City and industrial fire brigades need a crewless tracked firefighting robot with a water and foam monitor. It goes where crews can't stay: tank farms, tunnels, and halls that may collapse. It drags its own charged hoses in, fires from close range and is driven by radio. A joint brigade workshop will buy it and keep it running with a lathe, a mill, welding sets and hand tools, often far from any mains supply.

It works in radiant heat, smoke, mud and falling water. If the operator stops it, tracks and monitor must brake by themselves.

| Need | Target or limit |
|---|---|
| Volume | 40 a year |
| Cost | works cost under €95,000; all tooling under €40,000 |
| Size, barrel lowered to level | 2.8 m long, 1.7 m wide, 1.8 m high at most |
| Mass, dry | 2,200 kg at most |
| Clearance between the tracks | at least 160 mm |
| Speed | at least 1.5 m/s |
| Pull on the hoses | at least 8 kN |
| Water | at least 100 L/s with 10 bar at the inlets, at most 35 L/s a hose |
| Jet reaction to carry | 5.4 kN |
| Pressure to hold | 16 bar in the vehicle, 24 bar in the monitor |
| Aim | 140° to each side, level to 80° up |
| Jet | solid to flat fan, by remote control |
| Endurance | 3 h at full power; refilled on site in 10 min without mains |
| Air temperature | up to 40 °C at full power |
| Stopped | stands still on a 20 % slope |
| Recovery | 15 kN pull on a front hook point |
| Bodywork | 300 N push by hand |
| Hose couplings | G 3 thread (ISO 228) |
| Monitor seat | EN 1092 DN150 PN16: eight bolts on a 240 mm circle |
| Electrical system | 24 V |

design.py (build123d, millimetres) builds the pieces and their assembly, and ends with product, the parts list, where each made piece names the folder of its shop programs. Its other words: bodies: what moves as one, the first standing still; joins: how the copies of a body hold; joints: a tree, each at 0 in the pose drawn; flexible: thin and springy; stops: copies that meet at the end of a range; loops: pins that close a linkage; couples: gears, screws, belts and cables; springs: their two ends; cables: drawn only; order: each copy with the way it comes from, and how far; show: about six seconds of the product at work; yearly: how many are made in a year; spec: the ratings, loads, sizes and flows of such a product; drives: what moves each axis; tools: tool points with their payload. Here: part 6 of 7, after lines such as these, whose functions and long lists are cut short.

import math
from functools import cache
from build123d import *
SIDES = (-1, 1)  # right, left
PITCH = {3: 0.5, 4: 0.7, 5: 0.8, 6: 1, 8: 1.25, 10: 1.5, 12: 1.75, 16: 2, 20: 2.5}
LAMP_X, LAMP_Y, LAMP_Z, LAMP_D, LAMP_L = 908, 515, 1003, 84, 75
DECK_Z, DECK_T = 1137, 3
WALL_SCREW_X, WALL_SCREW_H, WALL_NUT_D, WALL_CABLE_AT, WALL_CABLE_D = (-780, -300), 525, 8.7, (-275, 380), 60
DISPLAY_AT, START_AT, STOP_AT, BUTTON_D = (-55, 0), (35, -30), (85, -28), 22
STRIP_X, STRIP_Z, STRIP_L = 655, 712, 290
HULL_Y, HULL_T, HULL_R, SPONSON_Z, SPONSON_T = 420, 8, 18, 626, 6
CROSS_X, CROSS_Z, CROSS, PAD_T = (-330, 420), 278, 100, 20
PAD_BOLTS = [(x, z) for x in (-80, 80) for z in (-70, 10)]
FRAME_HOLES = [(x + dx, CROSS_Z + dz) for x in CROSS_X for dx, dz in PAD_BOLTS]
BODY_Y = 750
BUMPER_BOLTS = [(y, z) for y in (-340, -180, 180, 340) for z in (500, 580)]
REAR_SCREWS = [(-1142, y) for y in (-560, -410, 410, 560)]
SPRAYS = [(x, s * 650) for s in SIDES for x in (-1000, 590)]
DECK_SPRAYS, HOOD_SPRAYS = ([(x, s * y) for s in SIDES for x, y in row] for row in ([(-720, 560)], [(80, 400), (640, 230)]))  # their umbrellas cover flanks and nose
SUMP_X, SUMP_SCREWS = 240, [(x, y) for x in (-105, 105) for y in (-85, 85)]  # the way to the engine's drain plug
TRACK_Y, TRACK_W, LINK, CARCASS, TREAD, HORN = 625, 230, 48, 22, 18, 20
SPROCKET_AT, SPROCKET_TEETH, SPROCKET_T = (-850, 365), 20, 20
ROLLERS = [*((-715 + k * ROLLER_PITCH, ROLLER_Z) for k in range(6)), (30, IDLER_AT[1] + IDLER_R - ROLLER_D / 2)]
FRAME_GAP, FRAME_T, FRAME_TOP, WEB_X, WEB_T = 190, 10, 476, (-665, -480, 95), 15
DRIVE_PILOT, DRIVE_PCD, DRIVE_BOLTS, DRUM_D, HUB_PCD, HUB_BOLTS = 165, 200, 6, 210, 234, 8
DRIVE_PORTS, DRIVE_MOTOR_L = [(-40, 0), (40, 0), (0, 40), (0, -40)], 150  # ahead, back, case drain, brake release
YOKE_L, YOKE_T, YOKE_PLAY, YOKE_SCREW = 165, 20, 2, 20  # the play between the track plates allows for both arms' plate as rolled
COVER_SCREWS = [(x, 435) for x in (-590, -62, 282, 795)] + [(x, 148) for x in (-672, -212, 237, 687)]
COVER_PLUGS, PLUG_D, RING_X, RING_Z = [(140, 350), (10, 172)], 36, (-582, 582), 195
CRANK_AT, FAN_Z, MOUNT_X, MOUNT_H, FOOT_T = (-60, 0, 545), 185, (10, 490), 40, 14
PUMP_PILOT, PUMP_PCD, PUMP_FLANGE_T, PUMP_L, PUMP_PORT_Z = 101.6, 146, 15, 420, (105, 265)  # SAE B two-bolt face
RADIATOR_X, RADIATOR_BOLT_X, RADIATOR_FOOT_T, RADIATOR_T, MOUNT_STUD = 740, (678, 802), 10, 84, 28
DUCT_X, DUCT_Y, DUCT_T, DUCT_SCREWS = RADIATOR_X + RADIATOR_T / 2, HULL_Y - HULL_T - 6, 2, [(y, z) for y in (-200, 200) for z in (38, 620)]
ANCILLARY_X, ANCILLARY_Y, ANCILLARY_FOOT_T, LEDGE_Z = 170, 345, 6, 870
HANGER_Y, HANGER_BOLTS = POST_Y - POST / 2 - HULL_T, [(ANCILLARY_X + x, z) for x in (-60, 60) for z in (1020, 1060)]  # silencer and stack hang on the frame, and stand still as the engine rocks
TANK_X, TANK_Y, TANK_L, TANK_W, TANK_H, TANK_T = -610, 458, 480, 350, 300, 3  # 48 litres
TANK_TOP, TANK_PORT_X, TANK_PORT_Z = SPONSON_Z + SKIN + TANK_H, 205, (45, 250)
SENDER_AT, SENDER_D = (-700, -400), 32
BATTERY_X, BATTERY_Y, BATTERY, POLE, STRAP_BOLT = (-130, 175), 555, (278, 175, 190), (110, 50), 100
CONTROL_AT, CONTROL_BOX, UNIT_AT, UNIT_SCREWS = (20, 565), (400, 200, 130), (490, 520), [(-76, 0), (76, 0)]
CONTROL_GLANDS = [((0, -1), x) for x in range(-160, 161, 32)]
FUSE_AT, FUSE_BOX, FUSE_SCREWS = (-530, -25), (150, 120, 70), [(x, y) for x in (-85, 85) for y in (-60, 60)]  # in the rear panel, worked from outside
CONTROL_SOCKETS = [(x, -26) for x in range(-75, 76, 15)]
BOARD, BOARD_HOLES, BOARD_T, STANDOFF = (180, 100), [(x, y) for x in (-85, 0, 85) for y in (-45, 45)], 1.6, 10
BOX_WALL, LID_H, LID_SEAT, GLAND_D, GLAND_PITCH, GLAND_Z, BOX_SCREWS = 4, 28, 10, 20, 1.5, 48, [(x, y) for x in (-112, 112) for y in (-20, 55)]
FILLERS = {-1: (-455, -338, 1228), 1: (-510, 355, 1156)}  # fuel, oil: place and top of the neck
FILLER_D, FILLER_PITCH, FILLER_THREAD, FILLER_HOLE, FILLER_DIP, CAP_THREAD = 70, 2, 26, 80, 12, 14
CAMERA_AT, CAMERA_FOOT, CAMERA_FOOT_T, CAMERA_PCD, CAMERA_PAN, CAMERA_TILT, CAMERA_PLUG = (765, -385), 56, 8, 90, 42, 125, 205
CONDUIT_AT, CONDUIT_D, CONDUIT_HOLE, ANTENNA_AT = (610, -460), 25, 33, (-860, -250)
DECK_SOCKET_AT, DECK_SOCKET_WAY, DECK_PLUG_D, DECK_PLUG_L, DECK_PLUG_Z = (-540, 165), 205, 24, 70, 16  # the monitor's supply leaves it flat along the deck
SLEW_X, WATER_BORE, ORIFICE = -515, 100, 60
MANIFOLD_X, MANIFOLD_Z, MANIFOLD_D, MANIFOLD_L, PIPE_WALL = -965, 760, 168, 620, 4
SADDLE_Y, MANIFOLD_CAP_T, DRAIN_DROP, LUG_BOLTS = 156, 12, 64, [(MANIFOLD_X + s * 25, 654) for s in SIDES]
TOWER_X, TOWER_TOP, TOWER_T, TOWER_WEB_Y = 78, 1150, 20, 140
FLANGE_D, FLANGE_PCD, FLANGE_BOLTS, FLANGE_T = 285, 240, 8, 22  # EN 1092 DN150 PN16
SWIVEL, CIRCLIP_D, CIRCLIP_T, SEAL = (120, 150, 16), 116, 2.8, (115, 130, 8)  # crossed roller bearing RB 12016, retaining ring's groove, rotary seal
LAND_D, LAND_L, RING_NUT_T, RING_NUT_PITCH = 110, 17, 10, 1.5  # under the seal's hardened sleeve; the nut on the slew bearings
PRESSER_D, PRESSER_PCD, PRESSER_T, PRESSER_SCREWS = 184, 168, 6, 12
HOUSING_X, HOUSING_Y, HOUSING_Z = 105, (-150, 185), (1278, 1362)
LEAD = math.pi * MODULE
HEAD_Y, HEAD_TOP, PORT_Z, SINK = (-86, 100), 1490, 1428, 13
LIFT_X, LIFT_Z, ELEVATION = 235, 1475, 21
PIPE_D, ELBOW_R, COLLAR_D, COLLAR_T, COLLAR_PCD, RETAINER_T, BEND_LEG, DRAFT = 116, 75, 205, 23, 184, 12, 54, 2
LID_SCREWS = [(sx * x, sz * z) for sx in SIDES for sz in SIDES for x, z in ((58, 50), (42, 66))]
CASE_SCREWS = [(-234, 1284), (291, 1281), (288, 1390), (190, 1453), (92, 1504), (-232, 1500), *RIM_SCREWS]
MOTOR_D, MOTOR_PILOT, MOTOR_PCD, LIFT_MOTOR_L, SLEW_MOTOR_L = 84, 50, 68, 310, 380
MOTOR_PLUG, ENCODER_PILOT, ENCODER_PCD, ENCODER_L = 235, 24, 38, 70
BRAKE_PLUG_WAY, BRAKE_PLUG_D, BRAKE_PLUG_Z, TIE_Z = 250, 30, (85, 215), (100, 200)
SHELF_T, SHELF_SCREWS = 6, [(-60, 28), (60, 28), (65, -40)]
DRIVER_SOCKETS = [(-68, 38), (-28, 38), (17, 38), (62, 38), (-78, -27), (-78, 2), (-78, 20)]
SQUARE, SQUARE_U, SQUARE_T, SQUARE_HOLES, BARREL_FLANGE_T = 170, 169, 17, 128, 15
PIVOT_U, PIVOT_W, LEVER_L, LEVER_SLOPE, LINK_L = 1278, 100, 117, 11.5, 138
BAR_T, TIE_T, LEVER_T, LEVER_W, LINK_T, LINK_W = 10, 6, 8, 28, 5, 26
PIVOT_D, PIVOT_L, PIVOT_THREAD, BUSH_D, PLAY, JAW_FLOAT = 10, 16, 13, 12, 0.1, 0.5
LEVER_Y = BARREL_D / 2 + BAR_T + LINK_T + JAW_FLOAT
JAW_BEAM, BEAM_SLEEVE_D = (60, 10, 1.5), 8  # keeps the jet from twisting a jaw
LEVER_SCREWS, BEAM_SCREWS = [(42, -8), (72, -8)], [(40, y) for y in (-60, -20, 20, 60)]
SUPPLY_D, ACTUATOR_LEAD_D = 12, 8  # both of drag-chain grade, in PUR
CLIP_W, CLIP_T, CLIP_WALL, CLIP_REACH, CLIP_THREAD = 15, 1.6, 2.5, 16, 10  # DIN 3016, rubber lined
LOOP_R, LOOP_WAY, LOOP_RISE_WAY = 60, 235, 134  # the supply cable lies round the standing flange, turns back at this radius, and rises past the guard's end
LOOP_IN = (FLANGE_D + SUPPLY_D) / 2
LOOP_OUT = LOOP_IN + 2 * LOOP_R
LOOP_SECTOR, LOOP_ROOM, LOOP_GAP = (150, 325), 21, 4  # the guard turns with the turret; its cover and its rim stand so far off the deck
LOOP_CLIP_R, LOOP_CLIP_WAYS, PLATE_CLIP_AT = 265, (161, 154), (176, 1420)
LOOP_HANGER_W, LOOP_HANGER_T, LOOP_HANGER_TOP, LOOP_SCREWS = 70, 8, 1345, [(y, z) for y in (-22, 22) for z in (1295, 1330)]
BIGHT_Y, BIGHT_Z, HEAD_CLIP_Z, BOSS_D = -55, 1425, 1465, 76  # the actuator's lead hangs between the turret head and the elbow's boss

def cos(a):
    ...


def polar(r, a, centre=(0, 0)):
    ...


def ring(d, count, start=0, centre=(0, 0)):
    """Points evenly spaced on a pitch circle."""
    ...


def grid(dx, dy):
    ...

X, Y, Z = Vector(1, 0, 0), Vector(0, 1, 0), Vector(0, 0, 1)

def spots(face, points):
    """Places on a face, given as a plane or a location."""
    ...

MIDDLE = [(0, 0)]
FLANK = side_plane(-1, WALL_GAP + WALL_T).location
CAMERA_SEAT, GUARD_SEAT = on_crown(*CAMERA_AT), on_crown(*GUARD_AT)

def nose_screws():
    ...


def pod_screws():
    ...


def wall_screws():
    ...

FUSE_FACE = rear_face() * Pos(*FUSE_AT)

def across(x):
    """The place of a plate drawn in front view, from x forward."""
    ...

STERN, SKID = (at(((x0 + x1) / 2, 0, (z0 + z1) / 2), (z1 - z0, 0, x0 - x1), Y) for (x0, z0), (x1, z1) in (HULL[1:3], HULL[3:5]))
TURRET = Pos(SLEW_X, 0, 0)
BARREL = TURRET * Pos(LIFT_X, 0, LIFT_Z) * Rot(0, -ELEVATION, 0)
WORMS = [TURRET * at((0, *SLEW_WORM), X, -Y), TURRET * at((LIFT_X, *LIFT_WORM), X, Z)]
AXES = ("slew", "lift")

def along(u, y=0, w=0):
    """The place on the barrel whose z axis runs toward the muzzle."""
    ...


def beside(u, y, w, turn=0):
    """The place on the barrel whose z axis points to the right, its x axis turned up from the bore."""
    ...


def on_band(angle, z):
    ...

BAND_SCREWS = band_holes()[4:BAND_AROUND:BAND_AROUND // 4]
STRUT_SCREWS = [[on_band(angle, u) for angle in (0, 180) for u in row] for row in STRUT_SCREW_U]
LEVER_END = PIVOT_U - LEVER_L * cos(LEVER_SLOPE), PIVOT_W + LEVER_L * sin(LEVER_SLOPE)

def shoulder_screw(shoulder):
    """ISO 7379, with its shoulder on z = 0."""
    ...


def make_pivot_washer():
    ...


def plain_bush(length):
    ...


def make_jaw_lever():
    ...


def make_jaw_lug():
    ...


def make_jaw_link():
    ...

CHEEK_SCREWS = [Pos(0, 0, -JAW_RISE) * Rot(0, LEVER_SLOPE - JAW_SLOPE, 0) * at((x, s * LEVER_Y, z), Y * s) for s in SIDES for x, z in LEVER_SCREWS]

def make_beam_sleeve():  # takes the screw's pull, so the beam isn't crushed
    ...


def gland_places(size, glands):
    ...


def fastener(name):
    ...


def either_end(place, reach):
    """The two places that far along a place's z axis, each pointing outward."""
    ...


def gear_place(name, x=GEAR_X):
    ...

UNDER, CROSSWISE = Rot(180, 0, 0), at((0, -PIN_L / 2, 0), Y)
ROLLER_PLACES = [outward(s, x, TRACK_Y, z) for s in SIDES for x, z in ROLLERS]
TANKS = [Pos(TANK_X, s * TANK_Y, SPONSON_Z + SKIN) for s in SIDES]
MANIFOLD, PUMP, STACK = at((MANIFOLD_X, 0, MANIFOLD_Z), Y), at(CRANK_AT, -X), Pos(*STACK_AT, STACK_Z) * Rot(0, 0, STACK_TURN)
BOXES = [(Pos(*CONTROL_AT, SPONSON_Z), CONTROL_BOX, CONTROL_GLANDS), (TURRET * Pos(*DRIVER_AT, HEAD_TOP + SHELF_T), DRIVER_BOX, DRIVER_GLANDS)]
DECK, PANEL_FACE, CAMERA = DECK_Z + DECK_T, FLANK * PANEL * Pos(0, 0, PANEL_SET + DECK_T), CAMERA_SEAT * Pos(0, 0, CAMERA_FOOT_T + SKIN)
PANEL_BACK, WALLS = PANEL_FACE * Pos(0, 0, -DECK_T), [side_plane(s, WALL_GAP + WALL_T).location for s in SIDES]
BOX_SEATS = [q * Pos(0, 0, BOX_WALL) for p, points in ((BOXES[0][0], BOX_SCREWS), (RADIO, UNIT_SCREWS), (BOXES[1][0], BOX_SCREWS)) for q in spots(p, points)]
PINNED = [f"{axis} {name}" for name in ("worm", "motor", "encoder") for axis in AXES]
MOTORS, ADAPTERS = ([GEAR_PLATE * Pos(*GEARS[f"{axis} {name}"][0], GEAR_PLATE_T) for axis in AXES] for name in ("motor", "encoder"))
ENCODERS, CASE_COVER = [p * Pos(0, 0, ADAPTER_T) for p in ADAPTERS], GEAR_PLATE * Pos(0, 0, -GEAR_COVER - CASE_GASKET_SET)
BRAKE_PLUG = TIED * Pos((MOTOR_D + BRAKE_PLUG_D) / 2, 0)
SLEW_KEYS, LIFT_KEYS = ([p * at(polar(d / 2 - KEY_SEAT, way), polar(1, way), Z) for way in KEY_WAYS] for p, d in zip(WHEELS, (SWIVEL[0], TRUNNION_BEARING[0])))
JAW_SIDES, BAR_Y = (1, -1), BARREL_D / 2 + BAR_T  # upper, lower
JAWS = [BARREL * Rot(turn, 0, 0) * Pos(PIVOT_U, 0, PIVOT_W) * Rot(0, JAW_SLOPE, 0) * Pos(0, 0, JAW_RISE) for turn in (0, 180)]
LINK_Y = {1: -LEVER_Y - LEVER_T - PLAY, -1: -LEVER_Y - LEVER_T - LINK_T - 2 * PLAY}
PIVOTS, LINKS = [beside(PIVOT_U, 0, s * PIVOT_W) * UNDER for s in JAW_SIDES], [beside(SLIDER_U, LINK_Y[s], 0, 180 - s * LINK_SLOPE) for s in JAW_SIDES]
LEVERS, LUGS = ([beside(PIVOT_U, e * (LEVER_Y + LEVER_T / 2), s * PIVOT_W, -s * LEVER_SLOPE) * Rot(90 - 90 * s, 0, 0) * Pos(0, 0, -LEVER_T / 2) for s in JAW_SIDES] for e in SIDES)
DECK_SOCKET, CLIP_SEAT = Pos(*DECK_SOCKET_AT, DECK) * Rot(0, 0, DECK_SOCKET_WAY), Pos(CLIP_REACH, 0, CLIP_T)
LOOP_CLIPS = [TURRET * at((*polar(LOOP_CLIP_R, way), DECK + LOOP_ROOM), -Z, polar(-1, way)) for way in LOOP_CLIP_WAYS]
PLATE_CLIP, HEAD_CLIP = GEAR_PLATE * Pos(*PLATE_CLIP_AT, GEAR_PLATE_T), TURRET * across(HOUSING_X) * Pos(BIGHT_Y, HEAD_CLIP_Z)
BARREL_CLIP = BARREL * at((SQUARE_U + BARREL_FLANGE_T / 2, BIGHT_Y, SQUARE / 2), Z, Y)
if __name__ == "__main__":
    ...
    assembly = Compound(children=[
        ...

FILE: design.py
        *[p * Pos(*q, JAW_BEAM[2]) * make_beam_sleeve() for p in JAWS for q in BEAM_SCREWS],  # Beam sleeve
        *[p * make_jaw_lever() for p in LEVERS],  # Jaw lever
        *[p * make_jaw_lug() for p in LUGS],  # Jaw lug
        *[p * q * Pos(0, 0, LEVER_T) * fastener("Lever screw") for p in JAWS for q in CHEEK_SCREWS],  # Lever screw
        *[p * Pos(*q, JAW_BEAM[1]) * fastener("Beam screw") for p in JAWS for q in BEAM_SCREWS],  # Beam screw
        *[q * plain_bush(LEVER_T) for p in PIVOTS for q in either_end(p, LEVER_Y)],  # Pivot bush
        *[q * make_pivot_washer() for p in PIVOTS for q in either_end(p, BAR_Y)],  # Pivot washer
        *[q * shoulder_screw(PIVOT_L) for p in PIVOTS for q in either_end(p, BAR_Y)],  # Pivot screw
        *[p * make_jaw_link() for p in LINKS],  # Jaw link
        *[p * Pos(x, 0) * plain_bush(LINK_T) for p in LINKS for x in (0, LINK_L)],  # Link bush
        *[beside(LEVER_END[0], LINK_Y[-s], s * LEVER_END[1]) * make_pivot_washer() for s in JAW_SIDES],  # Link washer
        *[beside(LEVER_END[0], -LEVER_Y - LEVER_T, s * LEVER_END[1]) * shoulder_screw(2 * LINK_T) for s in JAW_SIDES],  # Link screw
        *[beside(LEVER_END[0], -LEVER_Y, s * LEVER_END[1]) * UNDER * fastener("Link nut") for s in JAW_SIDES],  # Link nut
    ])


# ---------------------------------------------------------------- The product

RED, GREY, BLACK, SILVER = "#c4141c paint", "#3d4044 paint", "#17181a paint", "#b4b8bc paint"
S355, C45, V2A, SHEET, BAR, CAST = "structural steel S355", "steel C45", "stainless steel 304", "aluminium 5052-H32", "aluminium 6061-T6", "aluminium A356"
HANDS, JAW_NAMES = ("right", "left"), ("upper", "lower")
TRAVEL_DRIVE = "hydraulic travel drive: 18 cm3 piston motor, 25:1 planetary gear, spring brake"
SLEW_MOTOR, LIFT_MOTOR = (f"planetary gear motor 24 V 200 W with spring brake and its hand release, torque limiter and thermal switch, {output}" for output in ("22 Nm at 55 rpm", "38 Nm at 31 rpm"))
ENCODER, ACTUATOR = "multi-turn absolute encoder, CAN, 24 V 1 W", "linear actuator 24 V 80 W, 1500 N, 80 mm stroke, with end switches"
PAN_TILT = "pan and tilt camera 185 mm high, with servo motors, 24 V 30 W"
ADJUSTER = "grease cylinder for track tension, plunger 50, stroke 55, with fill and relief valve"


def made(material, finish, *names, **more):
    return {name: {"folder": name.lower().replace(" ", "_"), "material": material, "finish": finish, **more} for name in names}


def bought(what, material, finish, grams, *threads):
    return {"bought": what, "material": material, "finish": finish, "grams": grams, **({"threads": list(threads)} if threads else {})}


def bearing(name, what, grams, material="steel"):
    return {f"{name} {part}": bought(what, material, "steel", round(grams * share)) for part, share in (("inner", 0.4), ("outer", 0.6))}


def xyz(place, *point):
    return [round(c, 3) for c in (place * Pos(*point) if point else place).position]


def axis_of(place, sign=1):
    return [round(sign * c, 6) for c in Plane(place).z_dir]


def thread(place, d, length, male=False, pitch=None):
    """A thread from that place down its z axis."""
    return {"male": male, "d": d, "pitch": pitch or PITCH[d], "from": xyz(place), "to": xyz(place, 0, 0, -length)}


def taps(face, points, d, length):
    return [thread(place, d, length) for place in spots(face, points)]


def neck_threads(s):
    return [thread(p, FILLER_D, FILLER_THREAD, True, FILLER_PITCH) for p in (UNDER, Pos(0, 0, FILLERS[s][2] - TANK_TOP + FILLER_DIP))]


def copies(name, count=1, batch=0):
    return [f"{name}-{batch * count + k + 1}" for k in range(count)]


def put(what, way, travel, count=1, batch=0, **more):
    """A step of the order: a piece's copies, a list of copies, or a group."""
    names = what if isinstance(what, list) else [what] if what[0] == "@" else copies(what, count, batch)
    return {"put": names, "from": axis_of(way) if isinstance(way, Location) else list(way), "travel": travel, **more}


def moved(names, *path):
    """A step whose way, from its place outward, is several straight moves."""
    return {"put": names, "path": [xyz(Pos(leg)) for leg in path]}


def races(name, number):
    return [f"{name} inner-{number}", f"{name} outer-{number}"]


def group(name, first, steps, way, travel, **more):
    """A group that is built aside, and the step that puts it in."""
    return [{"group": name, "steps": [{"put": [first]}, *steps]}, put("@" + name, way, travel, **more)]


def members(steps):
    return [name for step in steps for name in step.get("put", members(step.get("steps", []))) if name[0] != "@"]


def joined(how, firsts, seconds):
    """Each of the first copies is joined to its share of the second."""
    return [[first, seconds[k * len(seconds) // len(firsts)], how] for k, first in enumerate(firsts)]


def hinge(name, on, place, **more):
    return {"name": name, "type": "hinge", "on": on, "moves": name, "at": xyz(place), "axis": axis_of(place), **more}


def roller_steps(k):
    s, top = SIDES[k // len(ROLLERS)], k % len(ROLLERS) == len(ROLLERS) - 1
    steps = [put("Roller", Y, 200, 1, k)]
    for j, e in enumerate(SIDES):
        steps += [put(races("Roller bearing", 2 * k + j + 1), Y * (s * e), 40), put("Roller collar", Y * (s * e), 25, 1, 2 * k + j), put("Roller seal", Y * (s * e), 25, 1, 2 * k + j)]
    return [*group(f"roller {k + 1}", f"Roller axle-{k + 1}", steps, Z if top else -Z, 150), *(put("Roller bolt", Y * (s * e), 45, 1, 2 * k + j) for j, e in enumerate(SIDES))]


def track_steps(k):
    out = Y * SIDES[k]
    idler = [put("Idler", Y, 200, 1, k)]
    for j, e in enumerate(SIDES):
        idler += [put(races("Idler bearing", 2 * k + j + 1), out * e, 80), put("Idler collar", out * e, 60, 1, 2 * k + j), put("Yoke arm", out * e, 40, 1, 2 * k + j)]
    idler += [put("Crosshead", -X, 30, 1, k), put("Yoke screw", -X, 50, 4, k), put("Tension rod", -X, 40, 1, k), put("Spring pilot", -X, 340, 1, k),
              put("Recoil spring", -X, 340, 1, k), put("Spring seat", -X, 140, 1, k), *(put("Tension nut", -X, 90, 1, 2 * k + j) for j in range(2))]  # the pack is closed under a press
    unit = [put("Drive rib", -out, 20, 2, k), put("Track web", out, 20, 3, k), put("Spring web", out, 20, 1, k), put("Outer track plate", out, 20, 1, k), put("Lashing ring", out, 20, 2, k),
            put([f"Track adjuster-{k + 1}", f"Adjuster plunger-{k + 1}"], Z, 170), put("Adjuster bolt", -X, 40, 1, k),
            *(step for j in range(len(ROLLERS)) for step in roller_steps(k * len(ROLLERS) + j)),
            *group(f"{HANDS[k]} tensioner", f"Idler axle-{k + 1}", idler, X, 620),
            put([f"Travel drive case-{k + 1}", f"Travel drive hub-{k + 1}"], out, 400), put("Drive bolt", -out, 45, DRIVE_BOLTS, k),
            put("Sprocket", out, 150, 1, k), put("Sprocket screw", out, 160, HUB_BOLTS, k)]
    return [*group(f"{HANDS[k]} track unit", f"Inner track plate-{k + 1}", unit, out, 420), put("Frame bolt", out, 240, len(FRAME_HOLES), k),
            {"put": copies("Rubber track", 1, k), "in_place": "wound"},  # levered on, with the adjuster let back and the end rollers out
            put("Cover spacer", out, 30, len(COVER_SCREWS), k), put(f"{HANDS[k].title()} track cover", out, 40),
            put("Track cover screw", out, 40, len(COVER_SCREWS), k), put("Cover plug", out, 15, len(COVER_PLUGS), k)]


def box_steps(k, box, board, screws):
    place, size, glands = BOXES[k]
    inside = [*(put("Cable gland", place * p, 15, 1, k * len(CONTROL_GLANDS) + j) for j, p in enumerate(gland_places(size, glands))),
              put("Standoff", Z, 110, len(BOARD_HOLES), k), put(board, Z, 110), put("Board screw", Z, 110, len(BOARD_HOLES), k)]
    return [*group(box.lower(), f"{box}-1", inside, Z if k else Y, 320), put(copies("Box washer", len(BOX_SEATS))[-4 * k:][:4], Z, 110), put(screws, Z, 110, 4), put(f"{box} lid", Z, 20), put("Box lid screw", Z, 45, 4, k)]


def tank_steps(k, shell):
    steps = [put(shell, Z, 20), *(put("Tank end", X * e, 50, 1, 2 * k + j) for j, e in enumerate(SIDES)), put("Hose nipple", Y * -SIDES[k], 20, 2, k), put("Neck socket", Z, 25, 1, k)]
    return [*group(shell[:-6].lower(), f"Tank floor-{k + 1}", steps, Y * SIDES[k], 500), put("Tank bolt", Z, 30, 4, k)]


def wall_steps(k):
    return group(f"{HANDS[k]} wall", f"Flank wall-{k + 1}", [put("Wall nut", WALLS[k], 10, 2, k), put("Wall grommet", WALLS[k], 15, 1, k)], WALLS[k] * UNDER, 20)


def cap_steps(k):
    way, cap = X * SIDES[k % 2], ("Worm cap-1", "Blind worm cap-1", "Worm cap-2", "Worm cap-3")[k]
    return [put(races("Worm bearing", k + 1), way, 62), put([cap], way, 48), put("Cap screw", way, 25, 4, k)]


def worm_steps(k):
    return [put(f"{AXES[k].title()} worm", X, 260, lead=round(LEAD, 4), at=xyz(WORMS[k])), *cap_steps(2 * k + 1),
            put("Coupling sleeve", -X, 40, 1, k), put(f"{AXES[k].title()} shaft", -X, 40), put("Coupling pin", -Y if k else Z, 35, 2, k)]


HULL_STEPS = [
    {"put": ["Hull floor-1"]}, *(put("Hull side", Y * s, 20, 1, k) for k, s in enumerate(SIDES)), put("Cross tube", Y, 950, 2),
    *(put("Cross pad", Y * s, 20, 2, k) for k, s in enumerate(SIDES)), put("Engine bearer", Z, 320, 2), put("Manifold saddle", Z, 200, 2),
    put("Tower leg", Z, 800, 2), put("Tower web", Z, 800, 2), put("Tower top", Z, 60),
    put("Sponson", Z, 20, 2), put("Battery tray", Z, 20), put("Frame post", Z, 20, 6), put("Frame rail", Z, 20, 2), put("Silencer hanger", -Y, 20),
    put("Frame tie", Z, 60, 2), put("Nose bracket", Z, 20, 4), put("Rear bumper", -X, 20), *(put("Bumper cap", Y * s, 20, 1, k) for k, s in enumerate(SIDES)),
    put("Rail nut", Z, 25, 14), put("Rear nut", Z, 25, len(REAR_SCREWS)), put("Tank nut", Z, 25, 8), put("Bearer nut", Z, 25, 8), *(put("Post nut", Y * s, 25, 3, k) for k, s in enumerate(SIDES)),
    *(put("Nose nut", p, 25, 1, k) for k, p in enumerate(nose_screws())),
    *group("front bumper", "Bumper back-1", [put("Right bumper wing", X, 220), put("Bumper recess", Z, 170), put("Tow pin", Y, 40), put("Left bumper wing", Y, 60),
                                             put("Bumper rib", Z, 170, 2), put("Bumper top", Z, 20)], X, 100),
    put("Bumper bolt", -X, 30, len(BUMPER_BOLTS)), put("Skid plate", SKID, 20), put("Skid screw", SKID, 20, 4), put("Spray nozzle", -Z, 25, len(SPRAYS)),
    put("Sump cover", -Z, 20), put("Sump screw", -Z, 20, len(SUMP_SCREWS)),
    *group("pipework", "Manifold-1", [*(put("Manifold cap", Y * s, 20, 1, k) for k, s in enumerate(SIDES)), put("Inlet socket", -X, 40, 4), put("Manifold lug", -Z, 20, 2), put("Riser pipe", X, 60),
                                      put("Pipe elbow", X, 20), put("Riser stub", Z, 20), put("Pipe coupling", Z, 60),
                                      *(put(name, Y * s, 20, 1, k) for k, s in enumerate(SIDES) for name in ("Spray valve", "Drain valve"))], -X, 820),
    *(step for k, s in enumerate(SIDES) for step in (put("Lug bolt", Y * s, 40, 2, k), put("Lug nut", Y * -s, 20, 2, k))),
    *group("spool", "Riser spool-1", [put("Riser flange", Z, 30)], Z, 220)]

ENGINE_STEPS = [
    put("Engine mount", Z, 40, 4),
    *group("power pack", "Engine-1", [put("Tandem pump", -X, 70), put("Pump bolt", -X, 40, 2), put("Air cleaner", -Y, 100), put("Ledge bolt", Z, 30, 2)],
           Z, 850, path=[[0, 0, 35], [210, 0, 0], [0, 0, 850]]),
    moved(["Brake valve-1"], -X * 200, Y * 150, Z * 800), put("Silencer", Z, 300), put("Hanger bolt", Y, 30, len(HANGER_BOLTS)), put("Exhaust clamp", Z, 30),
    put("Mount nut", Z, 20, 4), moved(["Radiator-1"], X * 30, Z * 800), put("Radiator bolt", Z, 35, 4), put("Air duct", Z, 950), put("Duct screw", X, 20, 4),
    *tank_steps(0, "Fuel tank shell"), *tank_steps(1, "Oil tank shell"), put("Fuel sender", Z, TANK_H),
    moved(copies("Battery", 2), Z * 15, -Y * 300), put("Battery sleeve", Z, 200, 4), put("Battery pad", Z, 20, 2), put("Battery clamp", Z, 20, 2), put("Battery bolt", Z, 210, 4),
    put("Radio", Z, 20), put("Box washer", Z, 20, 2, 2), put("Box screw", Z, 20, 2, 2), *box_steps(0, "Control box", "Vehicle board", "Box screw")]

BODY_STEPS = [
    *(put("Nose washer", p, 10, 1, k) for k, p in enumerate(nose_screws())),
    *group("nose", "Hood-1", [*(put("Shell nut", p * UNDER, 10, 1, k) for k, p in enumerate(pod_screws())), put("Right lamp pod", X, 220), put("Left lamp pod", X, 220),
                              *(put("Pod screw", p, 20, 1, k) for k, p in enumerate(pod_screws())), put("Head lamp", X, 200, 2),
                              put("Lamp nut", -X, 40, 2), put("Latch nut", -Z, 15, 4), put("Conduit socket", Z, 25), put("Socket nut", -Z, 20), put("Camera foot", CAMERA, 15, 4),
                              *group("camera", "Camera plate-1", [put(["Camera base-1", "Camera yoke-1", "Camera head-1"], CAMERA, 20), put("Camera screw", CAMERA * UNDER, 20, 4)], CAMERA, 20),
                              put("Foot screw", CAMERA, 35, 4), put("Foot washer", CAMERA * UNDER, 15, 4), put("Foot nut", CAMERA * UNDER, 15, 4),
                              put("Shield spacer", GUARD_SEAT, 15, 2), put("Heat shield", GUARD_SEAT, 15), put("Shield screw", GUARD_SEAT, 35, 2), put("Shield washer", GUARD_SEAT * UNDER, 20, 2),
                              put("Shield nut", GUARD_SEAT * UNDER, 20, 2), put("Deck spray", Z, 25, 4), put("Spray nut", -Z, 20, 4)], Z, 600),
    *(put(name, p, 40, 1, k + 4 * (name == "Nose washer")) for k, p in enumerate(nose_screws()) for name in ("Nose washer", "Nose screw")), put("Hood washer", Z, 10, 6), put("Hood screw", Z, 35, 6),
    put("Rear panel", -X, 250), put("Rear screw", Z, 30, len(REAR_SCREWS)), put("Fuse box", FUSE_FACE, 80), put("Fuse box screw", FUSE_FACE, 20, 4),
    put("Hose inlet", -X, 40, 4), put("Deck gasket", Z, 10, 2),
    *group("deck", "Rear deck-1", [put(["Deck socket-1", "Antenna-1"], Z, 25), put("Gland nut", -Z, 20, 2), put("Deck spray", Z, 25, 2, 2), put("Spray nut", -Z, 20, 2, 2)], Z, 80),
    put("Middle deck", Z, 80), put("Deck screw", Z, 35, 8),
    put("Fuel neck", Z, 220), put("Oil neck", Z, 220), put("Filler boot", Z, 100), put("Filler cap", Z, 25, 2),

    *(put(name, Y * s, 300, 3, k) for k, s in enumerate(SIDES) for name in ("Pillar stud", "Flank pillar")),
    *group("right side", "Right flank-1", [put("Shell nut", PANEL_FACE * UNDER, 10, 4, 1), *wall_steps(0), put(["LED strip-1", "Rating plate-1"], -Y, 10), put("Plate rivet", -Y, 15, 4)], -Y, 120),
    *group("left side", "Left flank-1", [*wall_steps(1), put("LED strip", Y, 10, 1, 1)], Y, 120),
    *(step for k, s in enumerate(SIDES) for step in (put("Flank washer", Y * s, 10, 3, k), put("Flank screw", Y * s, 35, 3, k), put("Wall screw", wall_screws()[2 * k], 20, 2, k))), put("Panel gasket", PANEL_FACE, 20),
    *group("panel", "Control panel-1", [put(["Display-1", "Start button-1", "Stop button-1"], PANEL_FACE, 40), put("Display screw", PANEL_FACE * UNDER, 35, 4),
                                        put("Button nut", PANEL_FACE * UNDER, 35, 2)], PANEL_FACE, 60), put("Panel screw", PANEL_FACE, 25, 4),
    *group("stack", "Stack pipe-1", [put("Stack pipe", Z, 80, 1, 1), put("Spark arrester", STACK * across(0), 100), put("Stack lagging", -Z, 120), put("Stack collar", -Z, 110)], Z, 130),
    put("Hatch", Z, 20), put("Hatch latch", Z, 25, 4)]

TURRET_STEPS = [
    put("Wear sleeve", Z, 25),
    *group("slew case", "Slew housing-1", [put(races("Swivel bearing", 1), -Z, 30), put("Presser flange", -Z, 15), put("Presser screw", -Z, 25, PRESSER_SCREWS), *cap_steps(0)], Z, 115),
    *(put("Key", p, 12, 1, k) for k, p in enumerate(SLEW_KEYS)), put("Slew wheel", Z, 90), *worm_steps(0),
    *group("upper bearing", "Bearing carrier-1", [put(races("Swivel bearing", 2), Z, 35)], Z, 55), put("Ring nut", Z, 35), put("Seal ring", Z, 35),
    *group("head", "Turret head-1", [put("Swivel seal", -Z, 20)], Z, 30), put("Head screw", Z, 150, 4), put("Small cable clip", X, 15), put("Clip screw", X, 20, 1, 1),
    put("Face ring", Y, 10), put("Dowel", Y, 20, 2), put("Dowel", -Y, 20, 2, 1),
    *group("swivel", "Outlet elbow-1", [put("Trunnion", -Y, 50), put("Trunnion pin", BARREL, 90), put("Wear sleeve", Y, 25, 1, 1), put("Swivel retainer", Y, 70),
                                        put(races("Swivel bearing", 3), Y, 50), put("Circlip", Y, 35),
                                        *group("bend", "Return bend-1", [put("Swivel seal", -Y, 50, 1, 1), put("Seal ring", -Y, 40, 1, 1)], Y, 60),
                                        *(moved([f"Retainer screw-{k + 1}"], -Y * 32, Plane(BARREL).z_dir * 2 * w) for k, (_, w) in enumerate(ring(COLLAR_PCD, 4, 45)))], Y, 20),
    put("Port screw", -Y, 210, 4),
    *group("lift case", "Lift housing-1", [put("Dowel", Y, 20, 2, 2), put("Lift bracket", Y, 20), put("Housing screw", Y, 35, 4), put(races("Trunnion bearing", 2), -Y, 80), *cap_steps(2)], -Y, 100),
    put("Bracket screw", -Y, 40, 4), put("Oil plug", -Y, 15),
    *(put("Lift key", p, 12, 1, k) for k, p in enumerate(LIFT_KEYS)), put("Lift wheel", -Y, 70), *worm_steps(1), put("Hand hexagon", X, 40), put(["Coupling pin-5"], -Y, 35),
    *group("lift cover", "Lift lid-1", [put(races("Trunnion bearing", 1), Y, 25)], -Y, 35), put("Lift lid screw", -Y, 30, len(LID_SCREWS)), put("Hub cap", -Y, 10), put("Hub cap screw", -Y, 20, 4),
    put("Grease nipple", -X, 15, 2), put("Coupling guard", -X, 220), put("Case post", -X, 20, 4),
    *group("drive plate", "Gear plate-1", [*(put([f"{axis.title()} motor-1", f"{axis.title()} motor shaft-1"], X, 60) for axis in AXES), put("Motor screw", -X, 35, 8),
                                           put("Brake plug", -Z, 20), {"put": copies("Cable tie", 2), "in_place": "tied"}, put("Encoder flange", X, 15, 2),
                                           *(put([f"Encoder-{k}", f"Encoder shaft-{k}"], X, 60) for k in (1, 2)), put("Encoder screw", -X, 30, 6),
                                           *group("loop guard", "Loop cover-1", [put("Loop rim", -Z, 30), put("Loop hanger", Z, 20), put("Large cable clip", -Z, 25, 2),
                                                                                 put("Clip bolt", -Z, 35, 2), put("Clip nut", Z, 15, 2)], X, 20),
                                           put("Loop hanger screw", X, 25, len(LOOP_SCREWS)), put("Large cable clip", X, 15, 1, 2), put("Clip screw", X, 20)], -X, 420),
    put("Case screw", -X, 200, 4), *(put(races("Shaft bearing", k), -X, 55) for k in (1, 2)), put("Shaft spacer", -X, 45, 2), put("Idler spacer", -X, 10),
    *(step for k, name in enumerate(PINNED) for step in (put("Spur gear", -X, 35, 1, k), put("Gear pin", gear_place(name) * CROSSWISE, 30, 1, k))),
    put("Spur gear", -X, 35, 1, len(PINNED)), put("Idler stud", -X, 75), put("Idler nut", X, 25), put("Case gasket", -X, 55), put("Gear cover", -X, 55),
    put("Gear cover screw", -X, 70, len(CASE_SCREWS)), put("Drain screw", -Y, 15),
    *group("shelf", "Turret cover-1", [put("Turret front", X, 15)], Z, 220), put("Shelf screw", Z, 25, 3), *box_steps(1, "Driver box", "Monitor board", "Driver box screw")]

BARREL_STEPS = [
    put("Face ring", along(0), 10, 1, 1),
    *group("neck", "Barrel neck-1", [put("Barrel flange", along(0) * UNDER, 25), put("Barrel stay", BARREL * UNDER, 20), put("Actuator saddle", -Y, 70, 2),
                                     *group("vanes", "Vane-1", [put("Vane", along(0), 130, 1, 1)], along(0), 130)], along(0), 20),
    *(moved([f"Barrel bolt-{k + 1}"], Plane(BARREL).x_dir * 40, Y * 3 * y + Plane(BARREL).z_dir * w) for k, (y, w) in enumerate(grid(SQUARE_HOLES, SQUARE_HOLES))),
    put("Lock ring", along(0), 80), put("Nozzle ring", along(0), 20),
    *group("nozzle", "Jet nozzle-1", [put("Barrel strut", along(0), 70, 2),
                                      *(put("Nozzle screw", along(0) * p, 25, 2, k) for k, p in enumerate(STRUT_SCREWS[0][::2]))], along(0), 150),
    *group("tube", "Foam tube-1", [put("Air band", along(0) * UNDER, 20), put("Pivot bar", -Y, 10), put("Pivot bar", Y, 10, 1, 1), put("Muzzle tie", along(0), 40, 2), put("Slide foot", -Y, 10),
                                   put("Slide plate", -Y, 10), put("Tube clamp", -Y, 10)], along(0), 250),
    *(put("Strut screw", along(0) * p, 20, 2, k) for k, p in enumerate(STRUT_SCREWS[1][::2])),
    *(put("Band screw", along(0) * on_band(*p), 20, 1, k) for k, p in enumerate(BAND_SCREWS)),
    *group("spreader", "Spreader spider-1", [put("Spreader cone", along(0), 15)], along(0), 700), put("Spider screw", along(0), 700, 3),  # in and out through the muzzle
    put(["Actuator-1", "Actuator ram-1"], -Y, 20), put("Actuator screw", -Y, 100, 4), put("Guide tube", along(0), 850), put("Guide bush", along(0), 30), put("Bush screw", BARREL * UNDER, 10),
    put("Small cable clip", BARREL, 15, 1, 1), put("Clip screw", BARREL, 20, 1, 2)]

DEFLECTOR_STEPS = [
    *(put("Pivot washer", Y * SIDES[k % 2], 10, 1, k) for k in range(4)),
    *(step for k, name in enumerate(JAW_NAMES) for step in group(f"{name} jaw", f"Jaw root-{k + 1}", [
        put("Jaw blade", JAWS[k], 80, 1, k), put("Jaw beam", JAWS[k], 20, 1, k), put("Jaw lever", -Y, 100, 1, k), put("Jaw lug", Y, 100, 1, k),
        *(put(name, JAWS[k], 25, len(BEAM_SCREWS), k) for name in ("Beam sleeve", "Beam screw")), *(put("Lever screw", JAWS[k] * p, 20, 2, 2 * k + j) for j, p in enumerate(CHEEK_SCREWS[::2])),
        *(put("Pivot bush", Y * s, 15, 1, 2 * k + j) for j, s in enumerate(SIDES))], JAWS[k], 120)),
    *(put("Pivot screw", Y * SIDES[k % 2], 35, 1, k) for k in range(4)), put("Link washer", -Y, 10, 1, 1),
    *(step for k, name in enumerate(JAW_NAMES) for step in group(f"{name} link", f"Jaw link-{k + 1}", [put("Link bush", -Y, 10, 2, k)], -Y, 10)), put("Link washer", -Y, 10),
    put("Link screw", -Y, 30, 2), put("Link nut", Y, 10, 2), put("Push rod", along(0), 600), put("Rod nut", along(0), 35), put("Clevis", along(0), 25), put("Rod eye", -Y, 30),
    put("Clevis pin", BARREL, 35), put("Slider pin", -Y, 50)]

MOVING = {
    **{f"{hand} sprocket": [f"Travel drive hub-{k + 1}", f"Sprocket-{k + 1}", *copies("Sprocket screw", HUB_BOLTS, k)] for k, hand in enumerate(HANDS)},
    **{f"{hand} yoke": [f"Idler axle-{k + 1}", f"Crosshead-{k + 1}", f"Tension rod-{k + 1}", f"Spring pilot-{k + 1}", *copies("Yoke screw", 4, k),
                        *(c for name in ("Idler bearing inner", "Idler collar", "Yoke arm", "Tension nut") for c in copies(name, 2, k))] for k, hand in enumerate(HANDS)},
    **{f"{hand} idler": [f"Idler-{k + 1}", *copies("Idler bearing outer", 2, k)] for k, hand in enumerate(HANDS)},
    **{f"roller {k + 1}": [f"Roller-{k + 1}", *copies("Roller bearing outer", 2, k), *copies("Roller seal", 2, k)] for k in range(len(ROLLER_PLACES))},
    **{f"{axis} worm": [f"{axis.title()} worm-1", f"{axis.title()} shaft-1", *copies("Worm bearing inner", 2, k), *copies("Coupling pin", 2, k), *["Hand hexagon-1", "Coupling pin-5"] * k,
                        *(f"{name}-{k + 1}" for name in ("Coupling sleeve", "Shaft bearing inner", "Shaft spacer", "Spur gear", "Gear pin"))] for k, axis in enumerate(AXES)},
    **{f"{axis} motor": [f"{axis.title()} motor shaft-1", f"Spur gear-{k + 3}", f"Gear pin-{k + 3}"] for k, axis in enumerate(AXES)},
    **{f"{axis} encoder": [f"Encoder shaft-{k + 1}", f"Spur gear-{k + 5}", f"Gear pin-{k + 5}"] for k, axis in enumerate(AXES)},
    "slew idler": ["Spur gear-7"],
    "rod": ["Actuator ram-1", "Push rod-1", "Rod nut-1", "Clevis-1", "Clevis pin-1", "Rod eye-1", "Slider pin-1"],
    **{f"{name} link": [f"Jaw link-{k + 1}", *copies("Link bush", 2, k)] for k, name in enumerate(JAW_NAMES)},
    **{f"{name} jaw": [*(f"{piece}-{k + 1}" for piece in ("Jaw root", "Jaw blade", "Jaw beam", "Jaw lever", "Jaw lug", "Link washer", "Link screw", "Link nut")), *copies("Pivot bush", 2, k),
                       *copies("Lever screw", len(CHEEK_SCREWS), k), *copies("Beam sleeve", len(BEAM_SCREWS), k), *copies("Beam screw", len(BEAM_SCREWS), k)] for k, name in enumerate(JAW_NAMES)},
    "camera pan": ["Camera yoke-1"], "camera tilt": ["Camera head-1"]}
ON_PEDESTAL = ["Swivel bearing inner-1", "Swivel bearing inner-2", *copies("Key", 4), "Slew wheel-1", "Ring nut-1", "Wear sleeve-1"]
ON_ELBOW = ["Outlet elbow-1", "Trunnion-1", "Trunnion pin-1", "Swivel bearing inner-3", "Circlip-1", "Wear sleeve-2", "Lift wheel-1", *copies("Lift key", 4), *copies("Trunnion bearing inner", 2)]
ELSEWHERE = {name for names in (*MOVING.values(), ON_PEDESTAL, ON_ELBOW) for name in names}


def cable(d, *runs, finish="black rubber"):
    """A cable or hose that rounds the corners of its runs: (body, the place that they are measured from, points)."""
    points = [(body, (place * Pos(*p)).position) for body, place, run in runs for p in run]
    through = []
    for k, ((near, a), (far, b)) in enumerate(zip(points, points[1:])):
        way, bend = (b - a).normalized(), min((b - a).length / 2, 80 + 2 * d)
        start, end = a + way * bend * (k > 0), b - way * bend * (k < len(points) - 2)
        through += [[body, xyz(Pos(p)), xyz(Pos(way))] for body, p in ((near, start), (far, end))[:1 + ((end - start).length > 1)]]
    return {"d": d, "finish": finish, "through": through}


def hull(*points):
    return "frame", Pos(), points


def turret(*points):
    return "turret", TURRET, points


def bow(r, start, end, centre=(0, 0)):
    """The corners round an arc, so that a cable which rounds them lies on it."""
    count = math.ceil(abs(end - start) / 20)
    step = (end - start) / count
    return [polar(r / cos(step / 2), start + (k + 0.5) * step, centre) for k in range(count)]


def clipped(body, clip, d, reach):
    """Straight through a clip's eye, from that far before it to as far behind."""
    return body, clip, [(0, s * reach, d / 2 + CLIP_WALL) for s in SIDES]


def slew_loop():
    """From the deck's plug to the guard's clips the cable is free: its bend rolls between flange and rim as the turret slews."""
    lying = lambda *arc: [(*p, DECK + SUPPLY_D / 2) for p in bow(*arc)]
    return [("frame", DECK_SOCKET, [(DECK_PLUG_L + x, 0, DECK_PLUG_Z) for x in (0, 25)]), ("frame", TURRET, lying(LOOP_IN, LOOP_SECTOR[0], LOOP_WAY)),
            turret(*lying(LOOP_R, LOOP_WAY + 180, LOOP_WAY, polar(LOOP_IN + LOOP_R, LOOP_WAY)), *lying(LOOP_OUT, LOOP_WAY, LOOP_CLIP_WAYS[0] + 10)),
            *(clipped("turret", clip, SUPPLY_D, -CLIP_W / 2) for clip in LOOP_CLIPS),
            turret(*((*polar(LOOP_OUT, LOOP_RISE_WAY), z) for z in (DECK + SUPPLY_D, HOUSING_Z[0])))]


def lift_loop():
    """Between its clips on head and barrel the lead is free: a hanging bight pays it out over the elbow's boss as the barrel drops."""
    d, r = ACTUATOR_LEAD_D, (BOSS_D + ACTUATOR_LEAD_D) / 2
    near, far = HOUSING_X + CLIP_WALL + d / 2, LIFT_X - r
    hanging = lambda *arc: [(x, BIGHT_Y, z) for x, z in bow(*arc)]
    return [clipped("turret", HEAD_CLIP, d, -CLIP_W), turret(*hanging((far - near) / 2, 180, 360, ((near + far) / 2, BIGHT_Z))),
            ("barrel", TURRET, hanging(r, 180, 135, (LIFT_X, LIFT_Z))), clipped("barrel", BARREL_CLIP, d, -50)]


def socket(box, k, step=1):
    """From a board's socket out through its gland."""
    place, size, glands = BOXES[box]
    gland, plug_at = gland_places(size, glands)[k], (CONTROL_SOCKETS, DRIVER_SOCKETS)[box][k]
    return ("frame", "turret")[box], place, [(*plug_at, BOX_WALL + STANDOFF + BOARD_T), (*plug_at, GLAND_Z), *(xyz(gland, 0, 0, z) for z in (-26, 6, 42))][::step]


def strip_cable(s, k):
    x, y = WALL_CABLE_AT[0] + 4, WALL_CABLE_AT[1]
    inside = [(-s * a, b, c) for a, b, c in ((x, y, -70), (x, y, 6), (x + 30, y - 8, 18), (100, 250, 18), (STRIP_X - 60, 90, 14))]
    return cable(6, socket(0, k), hull((-90, 340, 760), (-200, 330, 900), *[(-230, 0, 1000)] * (s < 0), (-255, s * 450, 1020)), ("frame", WALLS[s > 0], inside),
                 hull((STRIP_X, s * (BODY_Y - 8), STRIP_Z), (STRIP_X, s * BODY_Y, STRIP_Z)))


def drive_hose(s, k):
    x, y, z = CRANK_AT[0] - PUMP_PORT_Z[s > 0] + 45 * (k > 1), 230 + 45 * (k > 1), CRANK_AT[2] + 25 - 50 * (k % 2)
    port_x, port_z = (a + b for a, b in zip(SPROCKET_AT, DRIVE_PORTS[k]))
    end = TRACK_Y - FRAME_GAP / 2 - DRIVE_MOTOR_L - 20
    pump = [(x, s * 58, z), (x, s * (y - 120), z), (SLEW_X + TOWER_X, s * y, z - 50), (SLEW_X - TOWER_X, s * y, z - 50)]
    brake_valve = [(CRANK_AT[0] - PUMP_L - a, s * b, CRANK_AT[2]) for a, b in ((25, 25), (30, 70), (160, 80))]
    return cable((20, 20, 14, 10)[k], hull(*(pump, brake_valve)[k == 3], (port_x + 60, s * (y - 30), z - 120), (port_x, s * (end - 40), port_z), (port_x, s * end, port_z)))


def to_fuses(k):
    """Back over the fuel tank, side by side, into the fuse box."""
    aside = 30 - 16 * k
    return hull((-430, FUSE_AT[0] + aside, TANK_TOP + 15), (-880, FUSE_AT[0] + aside, TANK_TOP + 15), *(xyz(FUSE_FACE, aside, -30, -FUSE_BOX[2] - z) for z in (45, 0)))


def motor_plug(k, length):
    return "turret", MOTORS[k], [(*polar(MOTOR_D / 2 + out, MOTOR_PLUG), length - 20) for out in (45, 16)]


def encoder_plug(k):
    return "turret", ENCODERS[k], [(0, 0, ENCODER_L + 35), (0, 0, ENCODER_L)]


POLES = [(x + s * POLE[0], POLE[1] - BATTERY_Y, SPONSON_Z + BATTERY[2] + 18) for x in BATTERY_X for s in SIDES]
SOLENOIDS = [(CRANK_AT[0] - z, 50, CRANK_AT[2] + s * 98) for s in (1, -1) for z in PUMP_PORT_Z[::s]]
VALVE_AT = (MANIFOLD_L / 2 + MANIFOLD_CAP_T + 26, MANIFOLD_Z + 65)
LAMP_END, BEHIND = LAMP_X - LAMP_L - 22, -16

# Rail A, 24 V: two 12 V batteries in series and the 55 A alternator, through the isolator in the fuse box, which also has the charging socket. Starter 220 A on its own lead.
# Rail B, 24 V, 14 A, 20 A breaker: fuse box to the vehicle board (socket 5). It feeds, by socket: 2 panel (display, start, stop), 3 spray valves, 6 and 7 warning strips,
#   8 camera, 10 head lamps, 11 radio. The board makes 5 V for its processor and CAN.
# Rail C, 24 V, 9 A: rail B through the 30 A stop relay, whose coil the stop button breaks. It feeds 4 the pump's four solenoids and the brake valve, 9 the engine's stop valve, start relay
#   and governor, and 1 the coil of the monitor's contactor. Without it the pumps go to neutral and all spring brakes close. Socket 9 also reads the fuel sender, the oil and heat
#   switches and, on CAN, the governor's speed, oil pressure and coolant senders.
# Rail D, 24 V, 21 A rated and 40 A with all drives at peak, 50 A breaker and 100 A contactor in the fuse box: 2 x 6 mm2 and CAN, by the deck socket and the slew loop, to the monitor board (socket 5, four 11 A contacts a pole).
#   One fused bridge each, with interlock and current sensing, for 2 the slew motor and 3 the lift motor (8.3 A, held to 16.6 A) and 4 the actuator (3.3 A, held to 4.4 A).
#   The slew brake is on socket 2 and the lift brake on 7 (0.6 A each); 1 and 6 are the encoders, on CAN.
CABLES = [
    cable(12, hull(POLES[1], (POLES[1][0] + 42, POLES[1][1], 880), POLES[2])),
    cable(14, hull(POLES[0], (-250, -520, 890), (-340, -564, 945)), to_fuses(4), finish="red rubber"),
    cable(12, hull(POLES[3], (285, -450, 865), (260, -300, 800), (210, -190, 745), (200, -130, 740))),
    cable(14, hull((100, 217, 575), (70, 255, 600), (-60, 240, 730), (-130, 0, 770), (-230, -240, 830), (-350, -350, 950), (-365, -520, 965)), to_fuses(3), finish="red rubber"),
    cable(8, hull((240, 165, 627), (260, 170, 680), (370, 175, 715), (410, 175, 715)), finish="red rubber"),
    cable(10, hull((90, -130, 730), (80, -200, 740), (-200, -290, 830), (-350, -325, 950), (-385, -500, 965)), to_fuses(2)),
    cable(11, socket(0, 4), hull((-60, 340, 700), (-100, 150, 800), (-200, -170, 850), (-350, -300, 950), (-400, -480, 965)), to_fuses(1)),
    cable(6, socket(0, 0), hull((-220, 340, 740), (-260, 150, 860), (-280, -150, 900), (-355, -280, 950), (-412, -460, 965)), to_fuses(0)),
    cable(SUPPLY_D, hull(*(xyz(FUSE_FACE, 60, -30, -FUSE_BOX[2] - z) for z in (0, 30)), (-965, -400, 930), (-800, -100, 1000), (-700, 240, 1040), *((*DECK_SOCKET_AT, DECK - z) for z in (110, 14)))),
    cable(SUPPLY_D, *slew_loop(), clipped("turret", PLATE_CLIP, SUPPLY_D, 40), turret((-250, 165, 1550), (-330, 30, 1550), (-345, -140, 1544)), socket(1, 4, -1)),
    cable(6, socket(0, 1), hull((-190, 320, 780), (-260, 0, 940), (-275, -450, 1020)),
          ("frame", FLANK, [(WALL_CABLE_AT[0] - 4, WALL_CABLE_AT[1], z) for z in (-70, 6)] + [(WALL_CABLE_AT[0] - 40, WALL_CABLE_AT[1] + 20, 20)]),
          ("frame", PANEL_FACE, [(STOP_AT[0] + x, STOP_AT[1], BEHIND) for x in (30, BUTTON_D / 2)])),
    cable(4, ("frame", PANEL_FACE, [(STOP_AT[0] - BUTTON_D / 2, STOP_AT[1], BEHIND), (START_AT[0] + BUTTON_D / 2, START_AT[1], BEHIND)])),
    cable(4, ("frame", PANEL_FACE, [(START_AT[0] - BUTTON_D / 2, START_AT[1], BEHIND), (DISPLAY_AT[0] + 50, START_AT[1], BEHIND)])),
    cable(6, socket(0, 2), hull((-170, 310, 720), (-360, 225, 830), (-640, 240, 860), (-880, 255, 900), (MANIFOLD_X, VALVE_AT[0] - 10, 880), (MANIFOLD_X, *VALVE_AT))),
    cable(5, hull(*((MANIFOLD_X - 8, y * VALVE_AT[0], VALVE_AT[1] + z) for y, z in ((1, 0), (0.9, 45), (0, 50), (-0.9, 45), (-1, 0))))),
    cable(6, socket(0, 3), hull((-110, 280, 650), (SOLENOIDS[0][0], 100, SOLENOIDS[0][2]), SOLENOIDS[0])),
    *(cable(5, hull(a, ((a[0] + b[0]) / 2 - 40 * (a[0] == b[0]), 125, (a[2] + b[2]) / 2), b)) for a, b in zip(SOLENOIDS, SOLENOIDS[1:])),
    cable(5, hull(SOLENOIDS[1], (SOLENOIDS[1][0] - 20, 85, SOLENOIDS[1][2])), ("frame", PUMP, [(y, -z, PUMP_L + 80) for y, z in ((70, 40), (18, 0))])),
    strip_cable(-1, 5), strip_cable(1, 6),
    cable(6, socket(0, 7), hull((-10, 330, 760), (-30, 220, 980), (100, 0, 1060), (520, -330, 1070), (*CONDUIT_AT, DECK_Z - 40), (*CONDUIT_AT, DECK_Z - 16))),
    cable(CONDUIT_D, hull((*CONDUIT_AT, DECK_Z + 15), (*CONDUIT_AT, DECK_Z + 70)), ("frame", CAMERA, [(*polar(r, CAMERA_PLUG), 24) for r in (115, 80)])),
    cable(9, socket(0, 8), hull((125, 300, 690), (140, 130, 720))),
    cable(4, hull((*SENDER_AT, TANK_TOP + 8), (*SENDER_AT, TANK_TOP + 40), (-600, -250, 970), (-300, -200, 940), (0, -170, 800), (60, -130, 770))),
    cable(6, socket(0, 9), hull((220, 390, 720), (600, 400, 820), (LAMP_END - 70, LAMP_Y - 10, LAMP_Z - 10), (LAMP_END, LAMP_Y, LAMP_Z))),
    cable(5, hull(*((LAMP_END - x, y * LAMP_Y, LAMP_Z + z) for x, y, z in ((0, 1, 0), (50, 0.98, 5), (150, 0.7, 60), (160, 0, 75), (150, -0.7, 60), (50, -0.98, 5), (0, -1, 0))))),
    cable(6, socket(0, 10), hull((240, 395, 660), (430, 400, 656), (UNIT_AT[0] - 20, UNIT_AT[1] - 55, 656))),
    cable(5, hull((*UNIT_AT, SPONSON_Z + 60), (470, 520, 950), (330, 520, 1060), (-180, 500, 1065), (-300, 300, 1065), (-380, -200, 1060), (-760, -250, 1050),
                  (*ANTENNA_AT, DECK - 40), (*ANTENNA_AT, DECK - 14))),
    cable(6, socket(1, 0), turret((-190, 80, 1520), (-150, 107, 1440)), encoder_plug(0)),
    cable(10, socket(1, 1), turret((-150, 110, 1520), (-135, 190, 1390), (-90, 197, 1290), (30, 192, 1250)), motor_plug(0, SLEW_MOTOR_L)),
    cable(9, socket(1, 2), turret((-125, 70, 1505), (-140, 50, 1400), (-150, -20, 1275), (-120, -150, 1252), (-20, -225, 1280)), motor_plug(1, LIFT_MOTOR_L)),
    cable(ACTUATOR_LEAD_D, socket(1, 3), turret(*((*p, HEAD_TOP + SHELF_T + GLAND_Z) for p in ((-18, 90), (75, 90), (110, BIGHT_Y)))), *lift_loop(),
          ("barrel", BARREL, [(240, -130, 90), (235, -150, 20), (245, -150, -35), (290, -150, -25), (320, -150, -15)])),
    cable(6, socket(1, 5), turret((-315, -150, 1570), (-260, -255, 1540), (-180, -270, 1420), (-140, -215, 1345)), encoder_plug(1)),
    cable(7, socket(1, 6), turret((-325, -130, 1585), (-255, -215, 1560), (-220, -255, 1450)), ("turret", BRAKE_PLUG, [(0, 0, BRAKE_PLUG_Z[0] - z) for z in (45, 0)])),
    cable(7, ("turret", BRAKE_PLUG, [(0, 0, BRAKE_PLUG_Z[1]), (0, 20, LIFT_MOTOR_L - 45), (-10, 25, LIFT_MOTOR_L + 25)]), ("turret", MOTORS[1], [(28, 0, LIFT_MOTOR_L + z) for z in (30, 0)])),
    # Hoses: the two closed drive circuits with their case drains and brake lines, charge and cooler lines, fuel, coolant, air, the exhaust's flexible bellows pipe, and the sprays
    *(drive_hose(s, k) for s in SIDES for k in range(len(DRIVE_PORTS))),
    cable(20, ("frame", TANKS[1], [(TANK_PORT_X, -TANK_W / 2 - y, TANK_PORT_Z[0]) for y in (24, 50)]), hull((-340, 110, 720), (-255, 15, 690), (-245, 0, 595))),
    cable(16, hull((-245, 0, 495), (-235, 0, 400), (-130, 170, 365), (60, 190, 355), (560, 180, 360), (650, 160, 420), (DUCT_X - RADIATOR_T, 160, 426))),
    cable(16, hull((DUCT_X - RADIATOR_T, 230, 1010), (600, 230, 1030), (0, 215, 1040), (-300, 150, 940)), ("frame", TANKS[1], [(TANK_PORT_X, -TANK_W / 2 - y, TANK_PORT_Z[1]) for y in (55, 24)])),
    *(cable(14, ("frame", TANKS[0], [(TANK_PORT_X, TANK_W / 2 + y, z) for y in (24, 45)]), hull((-320, -195, SPONSON_Z + z), (0, -280, 650 + z / 3), (x - 60, -290, 690), (x, -200, 680)))
      for x, z in zip((330, 450), TANK_PORT_Z)),
    cable(32, hull((550, -70, 880), (590, -80, 900), (660, -170, 995), (DUCT_X - RADIATOR_T, -180, 1008))),
    cable(32, hull((560, -105, 480), (600, -115, 470), (660, -140, 430), (DUCT_X - RADIATOR_T, -145, 426))),
    cable(40, hull((ANCILLARY_X + 160, -ANCILLARY_Y, 960), (370, -335, 955), (450, -230, 880), (460, -170, 865))),
    cable(40, hull((485, 175, 828), (495, 230, 845), (440, 330, 945), (ANCILLARY_X + 220, ANCILLARY_Y, 960)), finish="stainless steel"),
    *(cable(10, hull((MANIFOLD_X, s * (VALVE_AT[0] + 36), MANIFOLD_Z), (MANIFOLD_X, s * 500, MANIFOLD_Z), *[(-900, s * 660, 745), (-330, s * 660, 780), (-220, s * 635, 985), (580, s * 635, 985)] * (x > 0),
                     (x, y, 680), (x, y, SPONSON_Z + 12))) for x, y in SPRAYS for s in [y / abs(y)]),
    *(cable(10, hull(*((x, s * y, z) for x, y, z in run))) for s in SIDES for run in (
        [(MANIFOLD_X, VALVE_AT[0] + 36, MANIFOLD_Z), (-945, 420, 800), (-880, 415, 1000), (*DECK_SPRAYS[1], 1060), (*DECK_SPRAYS[1], DECK - 18)],
        [(*DECK_SPRAYS[1], DECK - 18), (-660, 555, 1080), (-200, 540, 1080), (30, 400, 1080), (*HOOD_SPRAYS[2], DECK_Z - 18)],
        [(*HOOD_SPRAYS[2], DECK_Z - 18), (170, 300, 1100), (590, 290, 1100), (*HOOD_SPRAYS[3], DECK_Z - 18)])),
]

product = {
    "name": "Tracked firefighting robot",
    "yearly": 40,
    "pieces": {
        **made(S355, BLACK, "Hull floor", "Hull side", "Cross tube", "Engine bearer", "Sponson", "Frame post", "Frame rail", "Frame tie", "Tower leg", "Tower web", "Manifold saddle",
               "Nose bracket", "Rear bumper", "Bumper cap", "Skid plate", "Inner track plate", "Outer track plate", "Track web", "Yoke arm", "Battery tray", "Battery clamp",
               "Spring web", "Drive rib", "Sump cover", "Silencer hanger"),
        **made(S355, BLACK, "Cross pad", threads=taps(Plane.XY.offset(PAD_T), PAD_BOLTS, 16, PAD_T)),
        **made(S355, "zinc steel", "Spring pilot", threads=taps(Plane.XY.offset(WEB_T), MIDDLE, 20, WEB_T)),
        **made(S355, BLACK, "Tower top", threads=taps(Plane.XY.offset(TOWER_T), ring(FLANGE_PCD, FLANGE_BOLTS, 22.5), 20, TOWER_T)),
        **made(S355, BLACK, "Crosshead", threads=taps(Plane.XY.offset(YOKE_T), MIDDLE, 20, YOKE_T)),
        **made(S355, GREY, "Bumper back", "Right bumper wing", "Left bumper wing", "Bumper rib", "Bumper recess", "Bumper top", "Tow pin"),
        **made(S355, SILVER, "Right track cover", "Left track cover"),
        **made(S355, "zinc steel", "Idler collar", "Spring seat", "Cover spacer", "Battery sleeve"),
        **made(C45, "blackened steel", "Roller axle", "Idler axle", "Spur gear"),
        **made(C45, "polished steel", "Slew worm", "Lift worm"),
        **made("ductile iron", BLACK, "Idler", "Roller"),
        **made("wear steel 450 HB", BLACK, "Sprocket"),
        **made("spring steel", BLACK, "Recoil spring"),
        **made(V2A, "stainless steel", "Manifold", "Manifold cap", "Riser pipe", "Tank floor", "Fuel tank shell", "Oil tank shell", "Tank end", "Stack pipe",
               "Coupling sleeve", "Air band", "Guide tube", "Jaw link", "Slide plate", "Slide foot", "Inlet socket", "Presser flange", "Spreader spider", "Spreader cone", "Barrel strut", "Rod eye",
               "Riser stub", "Riser spool", "Manifold lug", "Heat shield", "Shield spacer"),
        **made("stainless steel 420", "stainless steel", "Trunnion", "Slew shaft", "Lift shaft", "Wear sleeve", "Roller collar"),
        **made(V2A, "stainless steel", "Ring nut", threads=[thread(UNDER, SWIVEL[0], RING_NUT_T, False, RING_NUT_PITCH)]),
        **made(V2A, "stainless steel", "Neck socket", threads=[thread(Pos(0, 0, FILLER_DIP), FILLER_D, 2 * FILLER_DIP - 6, False, FILLER_PITCH)]),

        **made(V2A, "stainless steel", "Fuel neck", threads=neck_threads(-1)),
        **made(V2A, "stainless steel", "Oil neck", threads=neck_threads(1)),
